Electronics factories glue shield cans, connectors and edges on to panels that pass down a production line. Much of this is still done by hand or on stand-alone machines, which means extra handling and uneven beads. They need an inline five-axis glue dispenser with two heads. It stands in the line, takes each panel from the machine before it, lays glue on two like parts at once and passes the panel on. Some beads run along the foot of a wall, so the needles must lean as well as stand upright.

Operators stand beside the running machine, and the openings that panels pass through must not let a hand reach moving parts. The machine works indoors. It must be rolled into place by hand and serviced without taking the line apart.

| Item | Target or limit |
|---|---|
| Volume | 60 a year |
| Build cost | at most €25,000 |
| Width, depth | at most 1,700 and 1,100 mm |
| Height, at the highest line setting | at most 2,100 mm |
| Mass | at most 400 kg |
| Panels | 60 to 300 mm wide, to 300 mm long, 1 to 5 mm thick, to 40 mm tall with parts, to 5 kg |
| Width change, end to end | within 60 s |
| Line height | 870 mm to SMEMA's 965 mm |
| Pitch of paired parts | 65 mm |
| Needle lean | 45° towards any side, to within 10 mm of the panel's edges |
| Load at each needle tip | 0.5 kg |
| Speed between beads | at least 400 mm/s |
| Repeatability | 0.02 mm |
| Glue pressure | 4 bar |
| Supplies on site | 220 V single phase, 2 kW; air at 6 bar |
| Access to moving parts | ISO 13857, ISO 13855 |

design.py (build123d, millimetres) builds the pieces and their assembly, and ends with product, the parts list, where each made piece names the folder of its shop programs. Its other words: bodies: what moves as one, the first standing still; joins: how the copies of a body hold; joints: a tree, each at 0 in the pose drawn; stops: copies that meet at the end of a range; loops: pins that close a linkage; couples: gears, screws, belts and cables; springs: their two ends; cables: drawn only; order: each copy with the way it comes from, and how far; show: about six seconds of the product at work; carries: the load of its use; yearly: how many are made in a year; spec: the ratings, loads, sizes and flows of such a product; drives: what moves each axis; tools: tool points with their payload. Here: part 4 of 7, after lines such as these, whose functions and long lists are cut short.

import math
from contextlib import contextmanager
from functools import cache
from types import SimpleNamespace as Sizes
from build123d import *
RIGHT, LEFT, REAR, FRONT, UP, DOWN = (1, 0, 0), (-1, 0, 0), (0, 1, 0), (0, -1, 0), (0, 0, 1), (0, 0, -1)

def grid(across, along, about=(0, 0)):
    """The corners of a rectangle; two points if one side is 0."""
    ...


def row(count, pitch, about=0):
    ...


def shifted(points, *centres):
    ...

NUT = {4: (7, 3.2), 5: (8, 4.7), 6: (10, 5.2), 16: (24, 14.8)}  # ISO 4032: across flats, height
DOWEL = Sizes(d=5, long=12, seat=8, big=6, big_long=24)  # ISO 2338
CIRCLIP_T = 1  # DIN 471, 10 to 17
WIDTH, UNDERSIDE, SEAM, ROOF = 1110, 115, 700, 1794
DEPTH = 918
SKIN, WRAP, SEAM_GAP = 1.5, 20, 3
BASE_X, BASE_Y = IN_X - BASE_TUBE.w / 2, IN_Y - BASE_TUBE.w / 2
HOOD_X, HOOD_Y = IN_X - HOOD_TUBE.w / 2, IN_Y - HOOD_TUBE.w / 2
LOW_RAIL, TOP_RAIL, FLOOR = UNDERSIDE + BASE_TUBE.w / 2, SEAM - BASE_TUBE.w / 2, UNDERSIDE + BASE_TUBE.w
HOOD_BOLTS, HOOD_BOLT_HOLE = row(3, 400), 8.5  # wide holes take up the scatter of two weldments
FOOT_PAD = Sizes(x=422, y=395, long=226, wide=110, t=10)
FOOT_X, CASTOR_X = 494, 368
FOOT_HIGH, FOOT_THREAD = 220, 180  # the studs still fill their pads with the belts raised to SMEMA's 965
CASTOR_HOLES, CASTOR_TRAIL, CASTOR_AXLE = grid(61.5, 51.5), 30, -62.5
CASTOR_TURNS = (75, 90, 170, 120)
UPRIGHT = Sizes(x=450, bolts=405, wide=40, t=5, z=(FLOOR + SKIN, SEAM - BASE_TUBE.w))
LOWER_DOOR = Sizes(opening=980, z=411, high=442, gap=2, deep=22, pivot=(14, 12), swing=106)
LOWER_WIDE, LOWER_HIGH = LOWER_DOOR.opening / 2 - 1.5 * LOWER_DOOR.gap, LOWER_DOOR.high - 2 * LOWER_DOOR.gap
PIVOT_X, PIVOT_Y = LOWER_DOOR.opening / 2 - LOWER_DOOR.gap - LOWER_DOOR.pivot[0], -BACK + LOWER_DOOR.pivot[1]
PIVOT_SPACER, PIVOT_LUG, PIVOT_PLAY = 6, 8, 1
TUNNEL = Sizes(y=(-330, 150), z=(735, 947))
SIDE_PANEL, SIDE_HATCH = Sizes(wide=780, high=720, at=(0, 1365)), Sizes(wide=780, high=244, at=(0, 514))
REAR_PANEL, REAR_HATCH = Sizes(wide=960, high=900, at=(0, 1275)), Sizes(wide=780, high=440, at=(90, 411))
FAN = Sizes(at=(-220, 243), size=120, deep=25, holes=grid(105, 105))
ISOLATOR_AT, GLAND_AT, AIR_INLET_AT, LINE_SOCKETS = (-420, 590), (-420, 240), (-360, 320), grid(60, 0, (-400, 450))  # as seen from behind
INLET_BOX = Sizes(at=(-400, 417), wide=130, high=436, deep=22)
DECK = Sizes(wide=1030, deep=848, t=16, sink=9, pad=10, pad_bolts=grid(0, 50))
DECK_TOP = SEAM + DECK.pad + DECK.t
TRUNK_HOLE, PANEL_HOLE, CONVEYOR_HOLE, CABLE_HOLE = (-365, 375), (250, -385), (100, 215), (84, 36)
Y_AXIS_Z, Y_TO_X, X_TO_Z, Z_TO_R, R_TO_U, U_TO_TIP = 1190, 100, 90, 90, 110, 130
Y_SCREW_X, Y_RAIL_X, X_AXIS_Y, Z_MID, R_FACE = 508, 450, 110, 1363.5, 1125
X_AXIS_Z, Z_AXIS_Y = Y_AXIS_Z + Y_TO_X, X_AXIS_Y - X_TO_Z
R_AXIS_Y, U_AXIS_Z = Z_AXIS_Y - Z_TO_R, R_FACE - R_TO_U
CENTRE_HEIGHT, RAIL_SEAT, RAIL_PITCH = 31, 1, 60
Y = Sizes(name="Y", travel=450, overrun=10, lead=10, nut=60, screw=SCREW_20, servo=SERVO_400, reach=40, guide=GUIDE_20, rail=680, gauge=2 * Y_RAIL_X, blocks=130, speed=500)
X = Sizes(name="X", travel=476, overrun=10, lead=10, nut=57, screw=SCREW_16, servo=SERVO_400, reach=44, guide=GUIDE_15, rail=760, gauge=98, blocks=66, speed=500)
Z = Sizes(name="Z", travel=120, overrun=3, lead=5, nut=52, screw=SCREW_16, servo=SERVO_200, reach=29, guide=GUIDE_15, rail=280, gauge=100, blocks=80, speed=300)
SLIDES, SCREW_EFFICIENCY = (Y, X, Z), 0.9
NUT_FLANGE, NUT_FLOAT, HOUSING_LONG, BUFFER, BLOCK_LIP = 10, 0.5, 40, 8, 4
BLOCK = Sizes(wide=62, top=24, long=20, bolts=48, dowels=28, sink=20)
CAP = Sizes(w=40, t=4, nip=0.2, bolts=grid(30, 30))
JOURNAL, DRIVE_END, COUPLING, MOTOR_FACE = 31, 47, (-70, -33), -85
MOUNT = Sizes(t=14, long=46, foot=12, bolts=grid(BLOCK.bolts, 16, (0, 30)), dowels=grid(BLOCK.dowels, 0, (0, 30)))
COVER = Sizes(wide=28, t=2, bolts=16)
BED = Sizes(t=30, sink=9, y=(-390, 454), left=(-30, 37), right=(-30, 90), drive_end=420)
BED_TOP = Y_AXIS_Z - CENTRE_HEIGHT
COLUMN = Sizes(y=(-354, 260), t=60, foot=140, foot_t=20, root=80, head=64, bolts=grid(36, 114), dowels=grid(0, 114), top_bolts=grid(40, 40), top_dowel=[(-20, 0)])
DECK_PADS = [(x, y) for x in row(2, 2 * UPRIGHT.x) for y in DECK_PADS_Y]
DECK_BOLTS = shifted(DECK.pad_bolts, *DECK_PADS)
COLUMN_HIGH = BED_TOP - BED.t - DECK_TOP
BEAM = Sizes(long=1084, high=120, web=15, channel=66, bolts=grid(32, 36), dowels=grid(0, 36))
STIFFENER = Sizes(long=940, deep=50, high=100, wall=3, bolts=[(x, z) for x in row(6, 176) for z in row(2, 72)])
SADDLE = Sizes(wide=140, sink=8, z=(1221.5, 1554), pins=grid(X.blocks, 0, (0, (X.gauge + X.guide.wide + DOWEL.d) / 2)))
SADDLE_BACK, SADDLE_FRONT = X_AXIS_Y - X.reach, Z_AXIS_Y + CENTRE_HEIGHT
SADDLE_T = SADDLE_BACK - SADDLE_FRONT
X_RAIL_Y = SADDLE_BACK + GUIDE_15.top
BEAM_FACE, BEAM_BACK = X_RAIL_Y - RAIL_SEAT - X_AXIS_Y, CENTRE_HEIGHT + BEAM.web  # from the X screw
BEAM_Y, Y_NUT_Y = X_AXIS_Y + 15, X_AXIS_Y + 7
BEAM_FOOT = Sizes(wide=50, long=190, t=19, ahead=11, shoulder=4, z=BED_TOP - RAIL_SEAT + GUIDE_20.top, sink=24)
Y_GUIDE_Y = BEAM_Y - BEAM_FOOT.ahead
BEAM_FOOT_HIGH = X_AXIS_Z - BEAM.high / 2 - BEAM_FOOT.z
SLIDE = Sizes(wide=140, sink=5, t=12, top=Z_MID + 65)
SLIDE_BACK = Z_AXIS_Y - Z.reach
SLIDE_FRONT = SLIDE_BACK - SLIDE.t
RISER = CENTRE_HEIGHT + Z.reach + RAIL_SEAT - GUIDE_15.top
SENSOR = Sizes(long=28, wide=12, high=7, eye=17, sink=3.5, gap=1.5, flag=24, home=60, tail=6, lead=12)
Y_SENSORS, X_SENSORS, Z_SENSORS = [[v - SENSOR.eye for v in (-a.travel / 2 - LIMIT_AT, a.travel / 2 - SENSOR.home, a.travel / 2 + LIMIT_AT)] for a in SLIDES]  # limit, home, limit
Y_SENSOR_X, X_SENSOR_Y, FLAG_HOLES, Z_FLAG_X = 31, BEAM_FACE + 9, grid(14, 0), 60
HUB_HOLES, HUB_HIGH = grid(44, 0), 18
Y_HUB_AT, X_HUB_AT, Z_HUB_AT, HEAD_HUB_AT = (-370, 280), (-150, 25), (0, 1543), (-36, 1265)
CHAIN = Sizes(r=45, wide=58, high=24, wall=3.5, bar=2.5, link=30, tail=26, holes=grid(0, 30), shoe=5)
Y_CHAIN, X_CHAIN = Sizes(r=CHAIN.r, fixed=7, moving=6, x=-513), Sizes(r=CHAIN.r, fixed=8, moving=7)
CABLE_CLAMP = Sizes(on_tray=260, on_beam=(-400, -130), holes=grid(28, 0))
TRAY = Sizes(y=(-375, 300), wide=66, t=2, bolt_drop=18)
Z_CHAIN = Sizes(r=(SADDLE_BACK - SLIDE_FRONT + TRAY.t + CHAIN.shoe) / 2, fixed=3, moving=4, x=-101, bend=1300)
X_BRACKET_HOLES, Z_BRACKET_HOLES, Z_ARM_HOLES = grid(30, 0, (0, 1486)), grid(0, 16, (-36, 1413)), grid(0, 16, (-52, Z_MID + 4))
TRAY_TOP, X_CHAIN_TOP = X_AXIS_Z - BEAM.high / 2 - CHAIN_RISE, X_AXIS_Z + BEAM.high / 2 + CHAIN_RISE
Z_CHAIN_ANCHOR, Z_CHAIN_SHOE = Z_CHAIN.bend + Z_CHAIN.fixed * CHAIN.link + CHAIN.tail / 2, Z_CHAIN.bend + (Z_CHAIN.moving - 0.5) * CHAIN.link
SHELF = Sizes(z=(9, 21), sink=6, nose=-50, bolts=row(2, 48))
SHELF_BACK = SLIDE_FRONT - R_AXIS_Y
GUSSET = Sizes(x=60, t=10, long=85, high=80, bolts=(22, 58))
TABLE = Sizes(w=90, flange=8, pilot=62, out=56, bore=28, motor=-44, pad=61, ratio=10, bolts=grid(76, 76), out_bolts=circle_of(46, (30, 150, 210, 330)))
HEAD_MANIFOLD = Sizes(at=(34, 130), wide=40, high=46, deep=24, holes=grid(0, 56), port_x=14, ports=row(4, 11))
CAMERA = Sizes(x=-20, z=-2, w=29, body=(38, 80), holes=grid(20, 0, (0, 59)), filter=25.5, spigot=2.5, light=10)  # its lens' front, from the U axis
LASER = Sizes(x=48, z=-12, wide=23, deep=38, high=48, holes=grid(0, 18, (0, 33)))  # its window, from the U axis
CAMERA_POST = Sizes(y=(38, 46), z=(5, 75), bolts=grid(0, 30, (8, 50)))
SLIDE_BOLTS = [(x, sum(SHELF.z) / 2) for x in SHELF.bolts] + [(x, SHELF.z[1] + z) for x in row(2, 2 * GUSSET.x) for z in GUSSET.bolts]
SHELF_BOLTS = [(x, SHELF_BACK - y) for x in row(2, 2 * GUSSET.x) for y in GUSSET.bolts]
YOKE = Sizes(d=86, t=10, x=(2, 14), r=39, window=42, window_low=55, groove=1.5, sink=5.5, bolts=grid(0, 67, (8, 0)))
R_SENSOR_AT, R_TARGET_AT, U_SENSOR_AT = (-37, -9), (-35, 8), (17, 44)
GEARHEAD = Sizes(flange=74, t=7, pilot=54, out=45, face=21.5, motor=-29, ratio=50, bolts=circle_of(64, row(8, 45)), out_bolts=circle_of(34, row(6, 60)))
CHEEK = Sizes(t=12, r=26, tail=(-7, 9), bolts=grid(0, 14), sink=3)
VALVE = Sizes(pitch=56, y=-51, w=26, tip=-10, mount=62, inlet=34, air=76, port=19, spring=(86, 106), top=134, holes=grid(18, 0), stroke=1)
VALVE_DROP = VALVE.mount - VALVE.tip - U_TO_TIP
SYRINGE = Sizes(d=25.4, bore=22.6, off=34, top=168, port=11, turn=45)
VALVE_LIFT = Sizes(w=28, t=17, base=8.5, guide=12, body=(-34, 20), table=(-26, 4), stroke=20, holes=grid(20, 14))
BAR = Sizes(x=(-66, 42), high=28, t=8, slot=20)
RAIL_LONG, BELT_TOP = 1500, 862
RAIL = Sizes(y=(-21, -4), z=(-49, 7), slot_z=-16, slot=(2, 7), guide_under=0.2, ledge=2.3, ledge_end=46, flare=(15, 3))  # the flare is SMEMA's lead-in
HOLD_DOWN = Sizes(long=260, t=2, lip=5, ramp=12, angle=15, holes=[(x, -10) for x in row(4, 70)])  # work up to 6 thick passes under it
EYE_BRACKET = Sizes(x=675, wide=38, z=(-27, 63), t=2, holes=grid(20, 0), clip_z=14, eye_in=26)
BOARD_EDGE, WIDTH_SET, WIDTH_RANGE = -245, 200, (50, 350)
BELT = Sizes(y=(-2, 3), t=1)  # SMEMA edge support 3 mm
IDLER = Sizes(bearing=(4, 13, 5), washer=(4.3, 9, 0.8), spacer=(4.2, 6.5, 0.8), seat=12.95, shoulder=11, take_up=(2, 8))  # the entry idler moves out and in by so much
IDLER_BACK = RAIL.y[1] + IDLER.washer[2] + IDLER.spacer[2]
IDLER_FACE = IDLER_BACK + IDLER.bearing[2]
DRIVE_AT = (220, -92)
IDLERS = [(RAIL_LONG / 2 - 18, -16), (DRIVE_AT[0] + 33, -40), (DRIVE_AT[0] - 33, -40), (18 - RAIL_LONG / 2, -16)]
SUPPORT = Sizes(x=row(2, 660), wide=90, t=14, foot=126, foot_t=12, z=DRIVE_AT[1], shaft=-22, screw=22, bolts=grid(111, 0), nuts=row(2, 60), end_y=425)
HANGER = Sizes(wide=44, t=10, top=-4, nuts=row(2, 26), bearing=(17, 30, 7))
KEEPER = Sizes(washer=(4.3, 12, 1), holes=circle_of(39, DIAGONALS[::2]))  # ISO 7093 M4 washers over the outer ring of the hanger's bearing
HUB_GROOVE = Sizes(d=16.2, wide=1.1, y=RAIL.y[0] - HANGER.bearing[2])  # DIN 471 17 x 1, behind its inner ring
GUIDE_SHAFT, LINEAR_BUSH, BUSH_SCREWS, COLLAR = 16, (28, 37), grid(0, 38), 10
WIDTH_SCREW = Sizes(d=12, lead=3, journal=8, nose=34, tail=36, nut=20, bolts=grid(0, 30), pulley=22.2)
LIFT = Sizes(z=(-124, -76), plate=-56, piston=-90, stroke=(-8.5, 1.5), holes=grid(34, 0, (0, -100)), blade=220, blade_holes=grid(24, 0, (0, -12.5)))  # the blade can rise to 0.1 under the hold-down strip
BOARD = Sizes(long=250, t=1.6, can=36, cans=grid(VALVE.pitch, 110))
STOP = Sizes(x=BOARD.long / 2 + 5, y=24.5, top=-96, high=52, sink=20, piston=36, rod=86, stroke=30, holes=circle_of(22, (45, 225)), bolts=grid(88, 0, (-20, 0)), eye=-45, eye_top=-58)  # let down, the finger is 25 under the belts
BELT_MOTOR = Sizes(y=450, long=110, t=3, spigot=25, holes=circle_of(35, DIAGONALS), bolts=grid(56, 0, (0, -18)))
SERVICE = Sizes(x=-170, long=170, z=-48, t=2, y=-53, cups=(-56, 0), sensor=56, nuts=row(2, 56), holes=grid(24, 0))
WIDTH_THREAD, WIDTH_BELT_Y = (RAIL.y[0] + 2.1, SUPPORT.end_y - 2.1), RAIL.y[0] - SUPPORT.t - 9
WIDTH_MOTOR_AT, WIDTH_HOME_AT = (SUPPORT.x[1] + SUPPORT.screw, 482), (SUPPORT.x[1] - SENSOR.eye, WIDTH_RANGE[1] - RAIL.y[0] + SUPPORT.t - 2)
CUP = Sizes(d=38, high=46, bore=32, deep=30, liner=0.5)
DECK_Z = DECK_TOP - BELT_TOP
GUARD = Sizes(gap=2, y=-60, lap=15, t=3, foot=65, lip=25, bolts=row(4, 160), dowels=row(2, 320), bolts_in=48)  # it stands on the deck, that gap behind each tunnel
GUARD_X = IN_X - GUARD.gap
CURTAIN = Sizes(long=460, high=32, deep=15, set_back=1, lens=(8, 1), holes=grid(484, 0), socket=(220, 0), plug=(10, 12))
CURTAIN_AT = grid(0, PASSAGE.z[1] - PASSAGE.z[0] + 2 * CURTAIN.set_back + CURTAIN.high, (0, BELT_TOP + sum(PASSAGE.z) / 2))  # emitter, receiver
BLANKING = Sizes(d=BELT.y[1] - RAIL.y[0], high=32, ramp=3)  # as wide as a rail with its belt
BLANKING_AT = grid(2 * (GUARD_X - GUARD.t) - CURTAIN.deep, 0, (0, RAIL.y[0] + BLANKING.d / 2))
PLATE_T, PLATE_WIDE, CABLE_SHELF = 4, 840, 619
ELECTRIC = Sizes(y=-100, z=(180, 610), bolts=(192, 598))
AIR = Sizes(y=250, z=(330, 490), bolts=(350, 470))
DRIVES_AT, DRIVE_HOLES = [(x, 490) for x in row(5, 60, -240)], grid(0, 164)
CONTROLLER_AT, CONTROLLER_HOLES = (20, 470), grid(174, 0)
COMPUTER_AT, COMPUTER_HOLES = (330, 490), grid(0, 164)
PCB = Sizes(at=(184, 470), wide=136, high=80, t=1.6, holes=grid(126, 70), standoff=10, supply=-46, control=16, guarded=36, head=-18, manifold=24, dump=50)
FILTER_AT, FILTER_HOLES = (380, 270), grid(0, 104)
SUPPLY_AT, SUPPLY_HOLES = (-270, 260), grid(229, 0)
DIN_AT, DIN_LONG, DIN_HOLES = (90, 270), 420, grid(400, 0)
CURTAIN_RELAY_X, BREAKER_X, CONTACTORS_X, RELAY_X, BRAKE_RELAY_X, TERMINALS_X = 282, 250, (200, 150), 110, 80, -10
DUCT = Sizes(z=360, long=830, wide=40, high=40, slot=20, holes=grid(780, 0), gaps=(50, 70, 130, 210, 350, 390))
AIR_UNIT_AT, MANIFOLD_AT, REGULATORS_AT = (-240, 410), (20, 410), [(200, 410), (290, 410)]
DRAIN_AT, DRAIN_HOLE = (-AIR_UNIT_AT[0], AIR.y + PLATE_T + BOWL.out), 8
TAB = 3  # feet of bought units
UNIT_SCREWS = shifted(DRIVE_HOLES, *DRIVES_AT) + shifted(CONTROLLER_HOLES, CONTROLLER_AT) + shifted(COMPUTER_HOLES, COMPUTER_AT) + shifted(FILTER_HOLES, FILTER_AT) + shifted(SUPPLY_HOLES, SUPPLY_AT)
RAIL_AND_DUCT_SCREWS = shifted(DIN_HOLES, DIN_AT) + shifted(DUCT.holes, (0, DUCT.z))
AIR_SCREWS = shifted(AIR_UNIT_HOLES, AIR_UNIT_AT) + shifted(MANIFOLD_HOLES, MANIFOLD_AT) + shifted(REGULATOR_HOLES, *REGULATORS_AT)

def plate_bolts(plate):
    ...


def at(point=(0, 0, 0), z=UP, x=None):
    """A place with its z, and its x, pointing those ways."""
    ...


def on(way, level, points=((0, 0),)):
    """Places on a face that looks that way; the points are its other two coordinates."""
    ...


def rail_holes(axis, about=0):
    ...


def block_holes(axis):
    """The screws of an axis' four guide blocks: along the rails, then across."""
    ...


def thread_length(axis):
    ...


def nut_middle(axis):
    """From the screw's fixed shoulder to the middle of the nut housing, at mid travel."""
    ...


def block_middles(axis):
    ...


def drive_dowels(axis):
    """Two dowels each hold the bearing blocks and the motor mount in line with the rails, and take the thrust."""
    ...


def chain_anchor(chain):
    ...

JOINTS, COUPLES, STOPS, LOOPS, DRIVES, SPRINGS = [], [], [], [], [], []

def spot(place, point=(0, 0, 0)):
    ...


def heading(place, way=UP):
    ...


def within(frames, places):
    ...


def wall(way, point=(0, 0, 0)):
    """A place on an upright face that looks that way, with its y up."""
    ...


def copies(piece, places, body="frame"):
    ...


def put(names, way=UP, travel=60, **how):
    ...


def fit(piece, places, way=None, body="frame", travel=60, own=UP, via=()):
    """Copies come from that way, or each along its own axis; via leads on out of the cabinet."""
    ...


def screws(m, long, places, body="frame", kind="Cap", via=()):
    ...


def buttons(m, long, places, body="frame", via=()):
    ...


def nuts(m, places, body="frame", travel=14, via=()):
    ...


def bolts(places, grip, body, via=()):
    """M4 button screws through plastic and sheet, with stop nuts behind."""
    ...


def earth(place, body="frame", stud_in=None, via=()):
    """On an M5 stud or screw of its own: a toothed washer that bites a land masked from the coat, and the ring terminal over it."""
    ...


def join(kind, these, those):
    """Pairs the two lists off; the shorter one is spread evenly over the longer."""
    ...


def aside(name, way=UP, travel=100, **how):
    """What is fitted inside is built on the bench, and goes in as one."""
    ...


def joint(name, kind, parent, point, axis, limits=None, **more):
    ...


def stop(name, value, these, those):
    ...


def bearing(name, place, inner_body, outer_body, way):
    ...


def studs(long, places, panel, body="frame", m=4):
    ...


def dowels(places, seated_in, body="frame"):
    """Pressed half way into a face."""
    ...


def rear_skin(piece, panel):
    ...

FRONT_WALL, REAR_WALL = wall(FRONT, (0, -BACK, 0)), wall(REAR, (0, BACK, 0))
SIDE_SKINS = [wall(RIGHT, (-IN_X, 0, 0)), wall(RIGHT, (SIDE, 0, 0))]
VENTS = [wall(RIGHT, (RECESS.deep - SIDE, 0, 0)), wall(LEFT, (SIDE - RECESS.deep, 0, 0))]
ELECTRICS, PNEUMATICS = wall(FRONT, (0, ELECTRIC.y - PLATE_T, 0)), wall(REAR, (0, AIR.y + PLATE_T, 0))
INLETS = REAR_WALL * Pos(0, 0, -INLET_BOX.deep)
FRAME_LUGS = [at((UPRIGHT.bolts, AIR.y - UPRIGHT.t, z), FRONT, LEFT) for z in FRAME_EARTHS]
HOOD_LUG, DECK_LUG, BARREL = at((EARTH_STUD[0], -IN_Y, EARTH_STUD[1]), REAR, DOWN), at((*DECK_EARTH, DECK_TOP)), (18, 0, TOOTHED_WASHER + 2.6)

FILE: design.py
CONVEYOR = Pos(0, BOARD_EDGE, BELT_TOP)
COLUMNS = on(UP, DECK_TOP, [(x, y) for x in row(2, Y.gauge) for y in COLUMN.y])
HEAD, TILT = Pos(0, R_AXIS_Y, R_FACE), Pos(0, R_AXIS_Y, U_AXIS_Z)
Y.frame = at((Y_SCREW_X, Y_NUT_Y - nut_middle(Y), Y_AXIS_Z), REAR, LEFT)
X.frame = at((-nut_middle(X), X_AXIS_Y, X_AXIS_Z), RIGHT, UP)
Z.frame = at((0, Z_AXIS_Y, Z_MID + nut_middle(Z)), DOWN, RIGHT)
(Y.base, Y.carriage), (X.base, X.carriage), (Z.base, Z.carriage) = ("frame", "beam"), ("beam", "saddle"), ("saddle", "slide")
Y.bed, X.bed, Z.bed = ["Right bed-1"], ["Beam-1"], ["Saddle-1"]
R_MOTOR = HEAD * at((0, TABLE.motor, TABLE.pad), DOWN, FRONT)
U_GEARHEAD = TILT * at((YOKE.x[0], 0, 0), RIGHT)
U_MOTOR = U_GEARHEAD * Pos(0, 0, GEARHEAD.motor) * Rot(0, 0, -90)
Y.sensors = [at((Y_SENSOR_X - Y_RAIL_X, BEAM_Y + y, BED_TOP), UP, REAR) for y in Y_SENSORS]
X.sensors = on(DOWN, X_AXIS_Z - BEAM.high / 2, [(x, X_AXIS_Y + X_SENSOR_Y) for x in X_SENSORS])
Z.sensors = [at((SADDLE.wide / 2, SADDLE_FRONT + SADDLE_T / 2, Z_MID + z), RIGHT, UP) for z in Z_SENSORS]
R_SENSOR, U_SENSOR = HEAD * at((*R_SENSOR_AT, SHELF.z[0]), DOWN, REAR), TILT * at((YOKE.x[1], *U_SENSOR_AT), RIGHT, FRONT)
(Y.hub,), (Z.hub,), (HEAD_HUB,) = on(UP, DECK_TOP, [Y_HUB_AT]), on(REAR, SADDLE_BACK, [Z_HUB_AT]), on(FRONT, SLIDE_FRONT, [HEAD_HUB_AT])
X.hub = at((X_HUB_AT[0], X_AXIS_Y + X_HUB_AT[1], X_AXIS_Z - BEAM.high / 2), DOWN)
VALVES = [TILT * Pos(x, VALVE.y, -U_TO_TIP - VALVE.tip) * Rot(0, 0, 180 * (x < 0)) for x in row(2, VALVE.pitch)]
SYRINGES = [valve * Pos(SYRINGE.off, 0) * Rot(0, 0, side * SYRINGE.turn) for valve, side in zip(VALVES, (-1, 1))]
VALVE_LIFTS = [TILT * Pos(x, CHEEK.tail[0] - BAR.t - VALVE_LIFT.t, VALVE_DROP) for x in row(2, VALVE.pitch)]
CAMERA.place, LASER.place = TILT * Pos(CAMERA.x, CAMERA_POST.y[1] + CAMERA.w / 2, CAMERA.z), TILT * Pos(LASER.x, CAMERA_POST.y[1] + LASER.deep / 2, LASER.z)
HEAD_MANIFOLD.place = at((HEAD_MANIFOLD.at[0], SLIDE_FRONT, R_FACE + HEAD_MANIFOLD.at[1]), FRONT)

EYES = [CONVEYOR * Pos(x, RAIL.y[0] + EYE_BRACKET.t, EYE_BRACKET.z[1] - EYE_BRACKET.t - 7) for x in row(2, 2 * EYE_BRACKET.x)]
GUARDS = [wall(way, (way[0] * GUARD_X, GUARD.y, 0)) for way in (LEFT, RIGHT)]
CURTAINS = [[guard * at((*point, -GUARD.t), DOWN, LEFT) for point in CURTAIN_AT] for guard in GUARDS]
LET_GO = {"front clamp": BOARD.t - RAIL.z[1], "rear clamp": LIFT.stroke[0], "board stop": -STOP.stroke}
STOPPER = CONVEYOR * Pos(STOP.x, STOP.y, STOP.top)
STOP_EYE = CONVEYOR * Pos(STOP.x + STOP.eye, STOP.y, STOP.eye_top)
Y_CHAIN.bend, X_CHAIN.bend = BEAM_Y - (Y_CHAIN.moving - 0.5) * CHAIN.link, (X_CHAIN.moving - 0.5) * CHAIN.link


def build_base():
    """MIG welded tubes and pads, with stitch welded skins; then castors, feet, fans and inlets."""
    posts = fit("Base post", [at((x, y, (UNDERSIDE + SEAM) / 2), RIGHT, UP) for x, y in grid(2 * BASE_X, 2 * BASE_Y)], UP)
    ends = [Pos(0, y) * Rot(0, 0, 180 * (y < 0)) for y in row(2, 2 * BASE_Y)]
    low = fit("Base low rail", within(Pos(0, 0, LOW_RAIL), ends), DOWN)
    top = fit("Base top rail", within(Pos(0, 0, TOP_RAIL), ends), UP)
    cross = fit("Base cross rail", [Pos(x, 0, z) * Rot(0, 0, 90) for x in row(2, 2 * BASE_X) for z in (LOW_RAIL, TOP_RAIL)], UP)
    bearers = fit("Deck bearer", [Pos(x, 0, TOP_RAIL) * Rot(0, 0, 90) for x in row(2, 2 * UPRIGHT.x)], UP)
    for k in (0, 1):
        join("weld", low, posts[2 * k:2 * k + 2])
        join("weld", top, posts[2 * k:2 * k + 2])
        join("weld", cross, posts[k::2])
        join("weld", bearers, top[k:k + 1])
    pads = [Pos(x, y, UNDERSIDE - FOOT_PAD.t) * Rot(0, 0, 180 * (x < 0)) for x, y in grid(2 * FOOT_PAD.x, 2 * FOOT_PAD.y)]
    foot_pads = fit("Foot pad", pads, DOWN)
    join("weld", foot_pads, low + low)
    join("weld", foot_pads, cross[::2])
    join("weld", fit("Deck pad", on(UP, SEAM, DECK_PADS)), bearers)
    floor = fit("Floor", Pos(0, 0, FLOOR + SKIN), FRONT, travel=DEPTH)
    join("weld", floor, low)
    uprights = fit("Plate upright", [wall(FRONT if x < 0 else REAR, (x, y, 0)) for x in row(2, 2 * UPRIGHT.x) for y in (ELECTRIC.y + UPRIGHT.t / 2, AIR.y - UPRIGHT.t / 2)])
    mullion = fit("Door mullion", FRONT_WALL * Pos(0, 0, -LOWER_DOOR.deep))
    join("weld", uprights, bearers)
    join("weld", uprights + mullion, floor)
    join("weld", mullion, top[:1])
    join("weld", fit("Cable shelf", Pos(0, 0, CABLE_SHELF), travel=120), uprights)
    lugs = grid(2 * PIVOT_X, LOWER_HIGH + 2 * PIVOT_SPACER + PIVOT_LUG + PIVOT_PLAY, (0, LOWER_DOOR.z + PIVOT_PLAY / 2))
    join("weld", fit("Pivot lug", [Pos(x, PIVOT_Y, z) * Rot(0, 0, 180 * (x < 0)) for x, z in lugs], FRONT), posts[::2])
    join("weld", fit("Vent panel", VENTS, own=DOWN), cross[::2])
    for k, skin in enumerate((fit("Base front", FRONT_WALL), rear_skin("Base rear", REAR_HATCH))):
        join("weld", skin, [low[k], top[k], *posts[k::2]])
    join("weld", fit("Inlet box", INLETS * at((*INLET_BOX.at, -SKIN), DOWN, LEFT), via=[(-200, 0, 0), (0, 0, 550)]), ["Base rear-1"])
    for k, way in enumerate((LEFT, RIGHT)):
        join("weld", fit("Base side", SIDE_SKINS[k], way), [cross[2 * k + 1], *posts[2 * k:2 * k + 2]])

    join("crimp", fit("Rivet nut M6", on(UP, SEAM, [(x, y) for y in row(2, 2 * HOOD_Y) for x in HOOD_BOLTS])), top)  # rivet nuts are upset to a bulge behind the wall
    join("press", fit("Drain grommet", Pos(*DRAIN_AT, FLOOR + SKIN), travel=SEAM), floor)
    castors = on(UP, UNDERSIDE - FOOT_PAD.t, grid(2 * CASTOR_X, 2 * FOOT_PAD.y))
    for k, (place, turn) in enumerate(zip(castors, CASTOR_TURNS)):
        fork, swivel, roll = place * Rot(0, 0, turn), f"castor {k + 1}", f"castor wheel {k + 1}"
        wheel = fork * at((-CASTOR_TRAIL, 0, CASTOR_AXLE), REAR)
        put(copies("Castor plate", place) + copies("Castor fork", fork, swivel) + copies("Castor wheel", wheel, roll), DOWN)
        for hole in within(place, on(DOWN, -2.5, CASTOR_HOLES)):
            screws(8, 12, hole, via=[tuple(2 * (hole.position - place.position))])
        joint(swivel, "hinge", "frame", spot(fork), UP)
        joint(roll, "hinge", swivel, spot(wheel), heading(wheel))
    for k, (x, y) in enumerate(grid(2 * FOOT_X, 2 * FOOT_PAD.y)):
        with aside(f"foot {k + 1}", DOWN, FOOT_THREAD):
            fit("Levelling foot", Pos(x, y))
            nuts(16, Pos(x, y, UNDERSIDE - FOOT_PAD.t - NUT[16][1]), travel=FOOT_THREAD)
    for name, fan, out in zip(("inlet fan", "outlet fan"), within(VENTS, [Pos(*FAN.at)]), (-1, 1)):
        joint(name, "hinge", "frame", spot(fan), heading(fan))
        with aside(name, path=[(-10 * out, 0, 0), (0, 0, SIDE_HATCH.at[1] - FAN.at[1]), (120 * out, 0, 0)]):
            put(copies("Fan frame", fan) + copies("Fan impeller", fan, name))
            fit("Fan guard", fan * Pos(0, 0, FAN.deep))
            buttons(4, 10, within(fan, on(UP, FAN.deep + SKIN, FAN.holes)))
        buttons(4, 10, within(fan, on(DOWN, -SKIN, FAN.holes)))
    to_rear_hatch = [(-300, 0, 0), (0, 150, 0)]
    fit("Isolator", INLETS * Pos(*ISOLATOR_AT))
    fit("Isolator contacts", INLETS * Pos(*ISOLATOR_AT), FRONT, travel=25, via=[(0, 0, -50), *to_rear_hatch])
    for piece, points in (("Mains gland", [GLAND_AT]), ("Air inlet", [AIR_INLET_AT]), ("Line socket", LINE_SOCKETS)):
        fit(piece, within(INLETS, on(UP, 0, points)))
        fit("Bulkhead nut", within(INLETS, on(DOWN, -SKIN, points)), travel=25, via=to_rear_hatch)


def build_electrics():
    for lug in FRAME_LUGS:
        earth(lug, via=[(0, -20, 0), (-200, 0, 40), (0, 400, 0)])
    with aside("electrical plate", UP, 560):
        fit("Electrical plate", ELECTRICS)
        for piece, points in (("Servo drive", DRIVES_AT), ("Motion controller", [CONTROLLER_AT]), ("Vision computer", [COMPUTER_AT]), ("Mains filter", [FILTER_AT]),
                              ("Power supply", [SUPPLY_AT]), ("DIN rail", [DIN_AT]), ("Wiring duct", [(0, DUCT.z)])):
            fit(piece, within(ELECTRICS, on(UP, 0, points)))
        screws(4, 8, within(ELECTRICS, on(UP, TAB, UNIT_SCREWS)))
        buttons(4, 6, within(ELECTRICS, on(UP, 1, RAIL_AND_DUCT_SCREWS)))
        for piece, x in (("Circuit breaker", BREAKER_X), *[("Contactor", x) for x in CONTACTORS_X], ("Safety relay", RELAY_X), ("Brake relay", BRAKE_RELAY_X), ("Terminal row", TERMINALS_X),
                         ("Curtain relay", CURTAIN_RELAY_X)):
            join("snap", fit(piece, ELECTRICS * Pos(x, DIN_AT[1])), ["DIN rail-1"])
        board = ELECTRICS * Pos(*PCB.at, PCB.standoff)
        fit("Board standoff", within(board, on(UP, -PCB.standoff, PCB.holes)))
        fit("Solenoid board", board)
        buttons(3, 6, within(board, on(UP, PCB.t, PCB.holes)))
    screws(5, 10, within(ELECTRICS, on(UP, 0, plate_bolts(ELECTRIC))), via=[(0, 0, 15), (0, -400, 0)])
    with aside("air plate", UP, 430):
        fit("Air plate", PNEUMATICS)
        for piece, points in (("Air service unit", [AIR_UNIT_AT]), ("Solenoid manifold", [MANIFOLD_AT]), ("Glue regulator", REGULATORS_AT)):
            fit(piece, within(PNEUMATICS, on(UP, 0, points)))
        screws(4, 8, within(PNEUMATICS, on(UP, TAB, AIR_SCREWS)))
    screws(5, 10, within(PNEUMATICS, on(UP, 0, plate_bolts(AIR))))
    fit("Deck", Pos(0, 0, DECK_TOP))
    screws(8, 16, on(UP, DECK_TOP - DECK.sink, DECK_BOLTS))
    earth(DECK_LUG)
    join("press", fit("Deck grommet", on(UP, DECK_TOP, [TRUNK_HOLE, PANEL_HOLE, CONVEYOR_HOLE])), ["Deck-1"])
    join("press", fit("Dowel 6x24", within(COLUMNS, on(UP, -DOWEL.big_long / 2, COLUMN.dowels[:1]))) + fit("Diamond pin", within(COLUMNS, on(UP, 0, COLUMN.dowels[1:]))), ["Deck-1"])
    columns = fit("Column", COLUMNS)
    screws(8, 35, within(COLUMNS, on(UP, COLUMN.foot_t, COLUMN.bolts)))
    join("press", fit("Dowel 6x24", within(COLUMNS[::2], on(UP, COLUMN_HIGH - DOWEL.big_long / 2, COLUMN.top_dowel))), columns[::2])
    join("press", fit("Diamond pin", within(COLUMNS[1::2], on(UP, COLUMN_HIGH, COLUMN.top_dowel))), columns[1::2])


def slot_points(centres, pattern):
    return [(c + x, RAIL.slot_z) for c in centres for x in pattern]


def build_rail(name, frame, hand, body):
    """A conveyor rail with its pulleys, belt and clamp; hand is -1 where its frame is turned round."""
    inward, outward, outer = heading(frame, REAR), heading(frame, FRONT), RAIL.y[0]
    hanger_points = slot_points([0, hand * DRIVE_AT[0]], HANGER.nuts)
    shelf_points = slot_points([SERVICE.x], SERVICE.nuts)
    sheet_points = slot_points(row(2, 2 * EYE_BRACKET.x), [x for x, _ in EYE_BRACKET.holes]) + shelf_points
    fit(f"{name.title()} conveyor rail", frame, body=body)
    fit("Slot nut", within(frame, on(FRONT, outer + RAIL.slot[0], hanger_points + slot_points(SUPPORT.x, SUPPORT.nuts) + sheet_points * (hand > 0))), RIGHT, body, RAIL_LONG)
    fit("Slot nut", frame * at((hand * IDLERS[-1][0], outer + RAIL.slot[1], RAIL.slot_z), REAR), LEFT, body)
    wheel, axle = "conveyor" if hand > 0 else "rear pulley", frame * at((hand * DRIVE_AT[0], 0, DRIVE_AT[1]), REAR)
    with aside(f"{name} drive hanger", DOWN):
        hanger = fit("Drive hanger", frame * Pos(hand * DRIVE_AT[0], outer), body=body)
        inner, outer_ring = bearing("6903", axle * Pos(0, 0, outer - HANGER.bearing[2]), wheel, body, inward)
        keepers = within(frame, on(REAR, outer, shifted(KEEPER.holes, (hand * DRIVE_AT[0], DRIVE_AT[1]))))
        fit("Keeper washer", keepers, body=body, travel=25)
        buttons(4, 8, within(keepers, on(UP, KEEPER.washer[2])), body)
        pulley = fit("Drive pulley", axle, body=wheel)
        join("snap", fit("Hub circlip", axle * Pos(0, 0, HUB_GROOVE.y - CIRCLIP_T), outward, wheel, 15), pulley)
    join("press", [inner, outer_ring], pulley + hanger)
    screws(4, 16, within(frame, on(FRONT, outer - HANGER.t, hanger_points[2:])), body)
    belt_name = f"Edge belt-{1 + (hand < 0)}"
    for k, (x, z) in enumerate(IDLERS):
        idler, place = f"{name} idler {k + 1}", frame * at((hand * x, 0, z), REAR)
        fit("Rail washer", place * Pos(0, 0, RAIL.y[1]), body=body, travel=25)  # it bridges the take-up slot; the other idlers have it too, to stand in line
        fit("Idler washer", place * Pos(0, 0, RAIL.y[1] + IDLER.washer[2]), body=body, travel=25)
        with aside(idler, inward, 25):
            rim = fit("Idler pulley", place, body=idler)
            join("press", bearing("624", place * Pos(0, 0, IDLER_BACK), body, idler, inward)[1:], rim)
        screws(4, 22, place * Pos(0, 0, IDLER_FACE), body)  # head and washer clamp the inner ring only
        COUPLES.append({"follows": idler, "drive": "conveyor", "between": rim + pulley, "belt": belt_name, "crossed": k in (1, 2)})
        joint(idler, "hinge", body, spot(place), REAR)
    # The endless belt is laid on from the open side with the entry idler slack, and that is then drawn out to 30 N a strand
    put(copies("Edge belt", Pos(*spot(frame, (0, sum(BELT.y) / 2, 0))), body), in_place="wound")
    clamp = f"{name} clamp"
    with aside(clamp, DOWN, 130):
        fit("Lift hanger", frame * Pos(0, outer), body=body)
        cylinder, piston = put(copies("Lift cylinder", frame, body) + copies("Lift piston", frame, clamp), inward)
        screws(4, 25, within(frame, on(REAR, RAIL.y[1], LIFT.holes)), body)
        fit("Clamp blade", frame * at((0, 0, LIFT.plate), DOWN), UP, clamp)  # a new belt slips through the 1.2 between blade and ledge
        buttons(4, 8, within(frame, on(UP, LIFT.plate + SKIN, LIFT.blade_holes)), clamp)
    screws(4, 16, within(frame, on(FRONT, outer - HANGER.t, hanger_points[:2])), body)
    joint(clamp, "slide", body, spot(frame, (0, sum(RAIL.y) / 2, LIFT.plate)), UP, LIFT.stroke)
    for end in LIFT.stroke:
        stop(clamp, end, [piston], [cylinder])
    DRIVES.append({"joint": clamp, "by": [cylinder, piston], "rated": 68, "peak": 84, "speed": 100})  # at 5 and 6 bar, less the return spring
    fit("Hold-down strip", frame * at((0, 0, RAIL.z[1]), DOWN), UP, body)
    buttons(4, 10, within(frame, on(UP, RAIL.z[1] + HOLD_DOWN.t, HOLD_DOWN.holes)), body)
    fit("Blanking post", within(frame, on(UP, RAIL.z[1], BLANKING_AT)), body=body)
    screws(4, 40, within(frame, on(UP, RAIL.z[1] + BLANKING.high, BLANKING_AT)), body)
    if hand > 0:
        shelf = frame * Pos(SERVICE.x, 0, SERVICE.z)
        fit("Service shelf", shelf * at(z=DOWN), outward)
        screws(4, 8, within(frame, on(FRONT, outer - SERVICE.t, shelf_points)))
        cups = [(x, SERVICE.y) for x in SERVICE.cups]
        purge, *wiper = fit("Service cup", within(shelf, on(UP, SERVICE.t, cups)))
        join("rests", fit("Cup liner", shelf * Pos(*cups[0], SERVICE.t + CUP.high)), [purge])
        join("press", fit("Wiper sponge", shelf * Pos(*cups[1], SERVICE.t + CUP.high - CUP.deep)), wiper)
        fit("Tip sensor", shelf * Pos(SERVICE.sensor, SERVICE.y, SERVICE.t))
        screws(4, 8, within(shelf, on(DOWN, 0, cups + shifted(SERVICE.holes, (SERVICE.sensor, SERVICE.y)))))


def fit_gear_motor(name, place, turns):
    """Belts and width have the same motor and bracket."""
    with aside(name, REAR):
        fit("Belt motor bracket", place)
        names = put(copies("Belt motor", place) + copies("Belt motor shaft", place, turns), REAR)
        screws(3, 8, within(place, on(DOWN, -BELT_MOTOR.t, BELT_MOTOR.holes)))
    screws(5, 16, within(place, on(REAR, DECK_Z - DRIVE_AT[1] + BELT_MOTOR.t, BELT_MOTOR.bolts)))
    return names


def build_conveyor():
    outer, moving = RAIL.y[0], "rear rail"
    narrow, wide = (w - WIDTH_SET for w in WIDTH_RANGE)
    pulleys = []
    fit_sensors([CONVEYOR * Pos(*WIDTH_HOME_AT, DECK_Z)], "frame")
    for k, x in enumerate(SUPPORT.x):
        station, spindle = CONVEYOR * Pos(x, 0), f"width screw {k + 1}"
        shaft, screw = within(station, on(REAR, 0, [(SUPPORT.shaft, SUPPORT.z), (SUPPORT.screw, SUPPORT.z)]))
        stands = within(station, [Pos(0, outer - SUPPORT.t / 2), Pos(0, SUPPORT.end_y + SUPPORT.t / 2)])
        back = WIDTH_SET - outer + SUPPORT.t
        with aside(f"width station {k + 1}"):
            fit("Moving support", station * Pos(0, back - SUPPORT.t / 2), body=moving)
            bush = fit("Linear bush", shaft * Pos(0, 0, back - SUPPORT.t), body=moving)
            screws(4, 16, within(shaft, on(UP, back + 6, BUSH_SCREWS)), moving)
            lead_screw, nut = put(copies("Width screw", screw, spindle) + copies("Width nut", screw * Pos(0, 0, back), moving), REAR, 350)
            screws(4, 16, within(screw, on(UP, back + 5, WIDTH_SCREW.bolts)), moving)
            guide = fit("Guide shaft", shaft, travel=320)
            near = fit("Shaft collar", shaft * Pos(0, 0, back - SUPPORT.t + narrow - COLLAR), FRONT, travel=120)
            far = fit("Shaft collar", shaft * Pos(0, 0, back - SUPPORT.t + wide + LINEAR_BUSH[1]))
            join("clamp", near + far, guide)
            for piece, stand, way, place in (("Front support", stands[0], FRONT, Pos(0, 0, outer)), ("End block", stands[1], REAR, at((0, 0, SUPPORT.end_y), DOWN))):
                join("press", fit("Flanged bush", screw * place, way, travel=70), fit(piece, stand, way, travel=70))
            screws(5, 12, within(stands, on(LEFT, SUPPORT.shaft - GUIDE_SHAFT / 2 - 12, [(0, SUPPORT.z)])), kind="Set")
            place = screw * Pos(0, 0, WIDTH_BELT_Y)
            pulleys += fit("Width pulley", place, FRONT, spindle)
            join("clamp", pulleys[-1:], [lead_screw])
        screws(5, 25, within(stands, on(UP, DECK_Z + SUPPORT.foot_t, SUPPORT.bolts)))
        joint(spindle, "hinge", "frame", spot(screw), REAR)
        COUPLES.append({"follows": spindle, "drive": "width", "ratio": -360 / WIDTH_SCREW.lead, "between": [lead_screw, nut], "unit": True})
    COUPLES.append({"follows": "width screw 2", "drive": "width screw 1", "between": pulleys[::-1], "belt": "Width belt-1"})
    put(copies("Width belt", CONVEYOR * Pos(SUPPORT.screw, WIDTH_BELT_Y, SUPPORT.z)), in_place="wound")  # endless and toothed, laid on before the second station is pulled tight and screwed down
    joint("width", "slide", "frame", spot(CONVEYOR, (0, WIDTH_SET, SUPPORT.z)), REAR, [narrow, wide], moves=moving)
    stop("width", narrow, bush, near)
    stop("width", wide, bush, far)
    motor = CONVEYOR * wall(REAR, (*WIDTH_MOTOR_AT, SUPPORT.z))
    coupling = fit("Width coupling", motor, body=spindle)
    case, output = fit_gear_motor("width motor", motor, spindle)
    join("clamp", coupling, [lead_screw, output])
    DRIVES.append({"joint": "width", "by": [case, output], "rated": 750, "peak": 1500, "speed": 6.5})  # the lead screws pass on 30%

    stand = CONVEYOR * Pos(STOP.x, STOP.y)
    fit("Stop stand", stand)
    screws(5, 25, within(stand, on(UP, DECK_Z + SUPPORT.foot_t, STOP.bolts)))
    cylinder, piston = put(copies("Stop cylinder", STOPPER) + copies("Stop piston", STOPPER, "board stop"))
    screws(3, 40, within(STOPPER, on(UP, STOP.high - STOP.sink, STOP.holes)))
    fit("Stop finger", STOPPER * Pos(0, 0, STOP.rod), body="board stop")
    fit_sensors([STOP_EYE], "frame", "Position eye")
    joint("board stop", "slide", "frame", spot(STOPPER), UP, [-STOP.stroke, 0])
    for end in (-STOP.stroke, 0):
        stop("board stop", end, [piston], [cylinder])
    DRIVES.append({"joint": "board stop", "by": [cylinder, piston], "rated": 50, "peak": 62, "speed": 100})

    for name, frame, hand, body in (("front", CONVEYOR, 1, "frame"), ("rear", CONVEYOR * Pos(0, WIDTH_SET) * Rot(0, 0, 180), -1, moving)):
        with aside(f"{name} conveyor rail", UP, 150):
            build_rail(name, frame, hand, body)
        screws(4, 20, within(frame, on(FRONT, outer - SUPPORT.t, slot_points(SUPPORT.x, SUPPORT.nuts))), body)
    axle = CONVEYOR * wall(REAR, (DRIVE_AT[0], 0, DRIVE_AT[1]))
    motor = axle * Pos(0, 0, BELT_MOTOR.y)
    shaft = fit("Hexagon shaft", axle, body="conveyor", travel=280)
    coupling = fit("Hexagon coupling", motor, body="conveyor")
    case, output = fit_gear_motor("belt motor", motor, "conveyor")
    join("clamp", coupling, shaft + [output])
    joint("conveyor", "hinge", "frame", spot(axle), REAR)
    joint("rear pulley", "slide", "conveyor", spot(axle, (0, 0, WIDTH_SET)), REAR, [narrow, wide])
    LOOPS.append({"between": ["rear pulley", moving], "at": spot(axle, (0, 0, WIDTH_SET - outer + HANGER.bearing[2] / 2)), "axis": REAR})
    DRIVES.append({"joint": "conveyor", "by": [case, output], "rated": 0.25, "peak": 0.25, "speed": 760})  # where the coupling slips; the motor itself gives 1.2
    fit("Workpiece", CONVEYOR * Pos(0, WIDTH_SET / 2, RAIL.z[1]), LEFT, "work", 900)
    joint("work", "slide", "front clamp", spot(CONVEYOR, (0, WIDTH_SET / 2, RAIL.z[1] - BOARD.t)), RIGHT, [0, 900], loose=True, after=LET_GO)


def build_guards():
    """Each guard slides along the rails, over the base's tongue, and drops on to its dowels;"""
    for k, (guard, (emitter, receiver)) in enumerate(zip(GUARDS, CURTAINS)):
        dowels(within(guard, on(REAR, DECK_TOP, [(x, -GUARD.bolts_in) for x in GUARD.dowels])), ["Deck-1"])
        with aside(f"tunnel guard {k + 1}", path=[(0, 0, TUNNEL.z[0] + 1 - DECK_TOP), [300 * v for v in heading(guard)]]):
            plate = fit("Tunnel guard", guard)
            studs(12, within([emitter, receiver], on(UP, -GUARD.t, CURTAIN.holes)), plate)
            fit("Light curtain emitter", emitter)
            fit("Light curtain receiver", receiver)
            nuts(4, within([emitter, receiver], on(UP, TAB, CURTAIN.holes)))
        fit("Guard screw with thread lock", within(guard, on(REAR, DECK_TOP + GUARD.t, [(x, -GUARD.bolts_in) for x in GUARD.bolts])), travel=18)
    entry, leave = brackets = within(CONVEYOR, [wall(FRONT, (x, RAIL.y[0] - EYE_BRACKET.t, 0)) for x in row(2, 2 * EYE_BRACKET.x)])
    fit("Entry bracket", entry)
    fit("Exit bracket", leave)
    screws(4, 8, within(brackets, on(UP, 0, shifted(EYE_BRACKET.holes, (0, RAIL.slot_z)))))
    fit("Photo eye", EYES, REAR)
    screws(4, 8, within(brackets, on(REAR, EYE_BRACKET.z[1], shifted(EYE_BRACKET.holes, (0, -EYE_BRACKET.eye_in)))))
    clip = CONVEYOR * Pos(-EYE_BRACKET.x, RAIL.y[0], EYE_BRACKET.clip_z)
    fit("Lead clip", clip, REAR)
    bolts(within(clip, on(FRONT, -EYE_BRACKET.t, EYE_BRACKET.holes)), EYE_BRACKET.t + 4, "frame")


def fit_sensors(places, body, piece="Proximity sensor"):
    fit(piece, places, body=body, travel=15)
    screws(3, 8, within(places, on(UP, SENSOR.high - SENSOR.sink)), body)


def fit_hub(place, body):
    fit("Sensor hub", place, body=body, travel=20)
    screws(4, 10, within(place, on(UP, TAB, HUB_HOLES)), body)


def fit_servo(servo, place, base, rotor_body):
    frame = servo.frame
    names = put(copies(f"Servo {servo.watts} stator", place, base) + copies(f"Servo {servo.watts} rotor", place, rotor_body), heading(place, DOWN))
    screws(frame.m, 4 * frame.m, within(place, on(DOWN, -frame.flange, frame.bolts)), base)
    return names


def build_slide(axis, rails, way):
    """Rails, blocks, ball screw, bearings, coupling, motor and sensors of a linear axis."""
    name, frame, screw, guide, base, carriage = axis.name, axis.frame, axis.screw, axis.guide, axis.base, axis.carriage
    spindle, out, ahead, behind = f"{name} screw", heading(frame, REAR), heading(frame), heading(frame, DOWN)
    for rail in rails:
        fit(f"{name} rail", rail, body=base)
        screws(guide.m, 20, within(rail, on(UP, guide.h - guide.sink, [(x, 0) for x in rail_holes(axis)])), base)
        for x in row(2, axis.blocks):
            fit(f"Guide block {guide.w}", rail * Pos(x, 0), body=carriage, travel=axis.rail / 2 + axis.blocks, own=RIGHT)
    far, seat_z, wide = frame * at((0, 0, thread_length(axis)), DOWN, LEFT), nut_middle(axis) - HOUSING_LONG / 2, screw.fixed[2]
    dowels(within(frame, on(REAR, -CENTRE_HEIGHT, shifted(drive_dowels(axis), (0, nut_middle(axis))))), axis.bed, base)
    mount = frame * Pos(0, 0, MOTOR_FACE)
    fit("Motor mount", mount, out, base)
    screws(5, 20, within(mount, on(REAR, MOUNT.foot - CENTRE_HEIGHT, MOUNT.bolts)), base)
    with aside(f"{name} screw unit", out):
        shaft, nut = put(copies(f"{name} ball screw", frame, spindle) + copies(f"{name} ball nut", frame * Pos(0, 0, seat_z), carriage))
        fit(f"{name} nut housing", frame * Pos(0, 0, nut_middle(axis)), ahead, carriage, axis.travel / 2 + 100)
        screws(screw.m, 20, within(frame, on(DOWN, seat_z - NUT_FLANGE, screw.bolts)), carriage)
        buffers = fit(f"Buffer {screw.d}", [frame, far], body=base, travel=70, own=DOWN)
        blocks = fit(f"Fixed block {screw.d}", frame, behind, base) + fit(f"Floating block {screw.d}", far, ahead, base)
        join("glue", buffers, blocks)
        rings = [bearing(screw.pair, frame * Pos(0, 0, -k * wide), spindle, base, behind)[0] for k in (1, 2)]
        rings.append(bearing(screw.single, frame * Pos(0, 0, thread_length(axis)), spindle, base, ahead)[0])
        join("press", rings, [shaft])
        join("snap", fit(f"Circlip {screw.d}", frame * Pos(0, 0, thread_length(axis) + screw.loose[2]), body=spindle, travel=15), [shaft])
        fit(f"Bearing cap {screw.d}", frame * Pos(0, 0, -2 * wide), behind, base)
        screws(3, 10, within(frame, on(DOWN, -2 * wide - CAP.t, CAP.bolts)), base)
        fit(f"Lock nut {screw.d}", frame * Pos(0, 0, -2 * wide), behind, spindle)
        coupling = fit(f"{name} coupling", frame, behind, spindle)
    screws(5, 45, within(frame, on(REAR, BLOCK.top - BLOCK.sink, [(x, z) for z in block_middles(axis) for x in row(2, BLOCK.bolts)])), base)
    stator, rotor = fit_servo(axis.servo, mount, base, spindle)
    join("clamp", coupling, [shaft, rotor])
    cover = frame * at((0, BLOCK.top, 0), REAR, LEFT)
    fit(f"{name} screw cover", cover, body=base)
    buttons(3, 6, within(cover, on(UP, COVER.t, [(x, z) for z in block_middles(axis) for x in row(2, COVER.bolts)])), base)
    fit_sensors(axis.sensors, base)
    fit_hub(axis.hub, base)

    sense = Vector(way).dot(Vector(ahead))
    newtons = 2 * math.pi * SCREW_EFFICIENCY * 1000 / axis.lead  # for each N m of the motor
    end = axis.travel / 2 + axis.overrun
    joint(name, "slide", base, spot(frame, (0, 0, nut_middle(axis))), way, [-end, end], moves=carriage)
    joint(spindle, "hinge", base, spot(frame), way)
    COUPLES.append({"follows": spindle, "drive": name, "ratio": -360 / axis.lead, "between": [shaft, nut], "unit": True})
    DRIVES.append({"joint": name, "by": [stator, rotor], "rated": int(axis.servo.rated * newtons), "peak": int(axis.servo.peak * newtons), "speed": axis.speed, "brake": axis is Z})
    stop(name, -sense * end, [nut], buffers)
    stop(name, sense * end, [nut], buffers[1:])


def fit_chain(axis, chain, place, shoe):
    """The chain's anchor is screwed to what stands, its end bracket to what moves."""
    def fasten(heads, body, via=()):
        if body == "beam":
            buttons(4, 10, heads, body, via)
        else:
            bolts(heads, CHAIN.bar + TRAY.t, body, via)

    fit("Chain end bracket", shoe, body=axis.carriage, travel=10, own=DOWN)
    fasten(within(shoe, on(DOWN, -CHAIN.bar, CHAIN.holes)), axis.carriage, [heading(shoe, (0, 0, -5)), (-600, 0, 0)])
    fit(f"{axis.name} cable chain", place, body=axis.base, travel=70, own=DOWN if axis is X else UP)
    fasten(within(place, within(chain_anchor(chain), on(DOWN, -CHAIN.bar))), axis.base)

def build_gantry():
    fit("Left bed", Pos(-Y_RAIL_X, 0, BED_TOP))
    fit("Right bed", Pos(Y_RAIL_X, 0, BED_TOP))
    screws(8, 35, within(COLUMNS, on(UP, COLUMN_HIGH + BED.t - BED.sink, COLUMN.top_bolts)))
    tray = Pos(-Y_RAIL_X - COLUMN.t / 2, 0, TRAY_TOP)
    fit("Chain tray", tray, LEFT)
    screws(5, 10, within(tray, on(LEFT, -TRAY.t, [(y, -TRAY.bolt_drop) for y in COLUMN.y])))
    build_slide(Y, [at((x, Y_GUIDE_Y, BED_TOP - RAIL_SEAT), UP, REAR) for x in row(2, Y.gauge)], REAR)

    feet_at, under = on(UP, BEAM_FOOT.z, grid(Y.gauge, 0, (0, BEAM_Y))), X_AXIS_Z - BEAM.high / 2
    with aside("beam"):
        fit("Beam", Pos(0, X_AXIS_Y, X_AXIS_Z), body="beam")
        dowels(within(feet_at, on(DOWN, BEAM_FOOT_HIGH, BEAM.dowels)), X.bed, "beam")
        fit("Beam foot", feet_at, DOWN, "beam")
        screws(6, 30, within(feet_at, on(DOWN, BEAM_FOOT.sink, BEAM.bolts)), "beam")
        flag = feet_at[0] * wall(LEFT, (BEAM_FOOT.wide / 2, 0, BEAM_FOOT.t))
        fit("Y flag", flag, RIGHT, "beam")
        screws(3, 8, within(flag, on(DOWN, -SKIN, FLAG_HOLES)), "beam")
    screws(5, 25, on(UP, BEAM_FOOT.z + BEAM_FOOT.t, [(x, Y_GUIDE_Y + y) for y, x in block_holes(Y)]), "beam")
    screws(5, 35, on(UP, X_AXIS_Z - BEAM.channel / 2, shifted(Y.screw.feet, (Y_SCREW_X, Y_NUT_Y))), "beam")
    stiffener = Pos(0, X_AXIS_Y + BEAM_BACK + STIFFENER.deep / 2, X_AXIS_Z)
    fit("Beam stiffener", stiffener, REAR, "beam")
    screws(5, 12, within(stiffener, on(REAR, STIFFENER.wall - STIFFENER.deep / 2, STIFFENER.bolts)), "beam", via=[(0, STIFFENER.deep, 0)])
    shoe = Pos(Y_CHAIN.x, Y_NUT_Y, under) * Rot(0, 0, 90)
    fit_chain(Y, Y_CHAIN, at((Y_CHAIN.x, Y_CHAIN.bend, TRAY_TOP + CHAIN.high / 2 + Y_CHAIN.r), LEFT, FRONT), shoe)
    on_tray, on_beam = at((Y_CHAIN.x, CABLE_CLAMP.on_tray, TRAY_TOP), UP, REAR), on(UP, under + BEAM.high, [(x, BEAM_Y) for x in CABLE_CLAMP.on_beam])
    fit("Cable clamp", on_tray)
    bolts(within(on_tray, on(UP, TAB, CABLE_CLAMP.holes)), TAB + TRAY.t, "frame")
    fit("Cable clamp", on_beam, body="beam")
    buttons(4, 10, within(on_beam, on(UP, TAB, CABLE_CLAMP.holes)), "beam")
    build_slide(X, on(FRONT, X_RAIL_Y, grid(0, X.gauge, (0, X_AXIS_Z))), RIGHT)

    saddle = Pos(0, SADDLE_FRONT, X_AXIS_Z)
    with aside("saddle", FRONT, 60):
        fit("Saddle", saddle, body="saddle")
        dowels(within(saddle, on(REAR, SADDLE_T, SADDLE.pins)), Z.bed, "saddle")
    screws(4, 12, within(saddle, on(FRONT, SADDLE.sink, block_holes(X))), "saddle")
    screws(5, 16, within(saddle, on(FRONT, SADDLE.sink, [(x, z) for z, x in X.screw.feet])), "saddle")
    flag = Pos(0, SADDLE_FRONT + SADDLE_T / 2, SADDLE.z[0])
    fit("X flag", flag, DOWN, "saddle")
    buttons(3, 8, within(flag, on(DOWN, -SKIN, FLAG_HOLES)), "saddle")
    fit("X chain bracket", at((0, BEAM_Y, X_CHAIN_TOP), DOWN, LEFT), REAR, "saddle")
    fit("Z chain bracket", wall(FRONT, (0, SADDLE_BACK, 0)), REAR, "saddle")
    screws(4, 10, on(REAR, SADDLE_BACK + TRAY.t, X_BRACKET_HOLES + Z_BRACKET_HOLES), "saddle")
    fit_chain(X, X_CHAIN, at((X_CHAIN.bend, BEAM_Y, under + BEAM.high + CHAIN.high / 2 + X_CHAIN.r), FRONT), Pos(0, BEAM_Y, X_CHAIN_TOP))
    build_slide(Z, [at((x, SADDLE_FRONT + RAIL_SEAT, Z_MID), FRONT, UP) for x in row(2, Z.gauge)], UP)

    fit("Z riser", [at((x, SLIDE_BACK + RISER, Z_MID), FRONT, UP) for x in row(2, Z.gauge)], body="slide")
    slide = Pos(0, SLIDE_FRONT, Z_MID)
    with aside("Z slide", FRONT):
        fit("Shelf", HEAD, body="slide")
        fit("Gusset", within(HEAD, on(UP, SHELF.z[1], grid(2 * GUSSET.x, 0, (0, SHELF_BACK)))), body="slide")
        screws(5, 16, within(HEAD, on(DOWN, SHELF.z[0] + SHELF.sink, SHELF_BOLTS)), "slide")
        fit_sensors([R_SENSOR], "slide", "Hall sensor")
        fit("Z slide", slide, REAR, "slide")
        screws(5, 16, on(REAR, SLIDE_BACK - SHELF.sink, shifted(SLIDE_BOLTS, (0, R_FACE))), "slide")
    screws(4, 45, within(slide, on(FRONT, SLIDE.sink, [(x, z) for z, x in block_holes(Z)])), "slide")
    screws(5, 16, within(slide, on(FRONT, SLIDE.sink, Z.screw.feet)), "slide")
    flag = at((Z_FLAG_X, SLIDE_FRONT - SKIN, Z_MID), FRONT, DOWN)
    fit("Z flag", flag, body="slide", travel=100)
    screws(3, 8, within(flag, on(UP, 0, FLAG_HOLES)), "slide")
    fit("Z chain arm", wall(FRONT, (0, SLIDE_FRONT - TRAY.t, 0)), body="slide")
    screws(4, 10, on(FRONT, SLIDE_FRONT - TRAY.t, Z_ARM_HOLES), "slide")
    fit_chain(Z, Z_CHAIN, at((Z_CHAIN.x, SADDLE_BACK - CHAIN.high / 2 - Z_CHAIN.r, Z_CHAIN.bend), LEFT, DOWN), at((Z_CHAIN.x, SLIDE_FRONT - TRAY.t, Z_CHAIN_SHOE), REAR, UP))
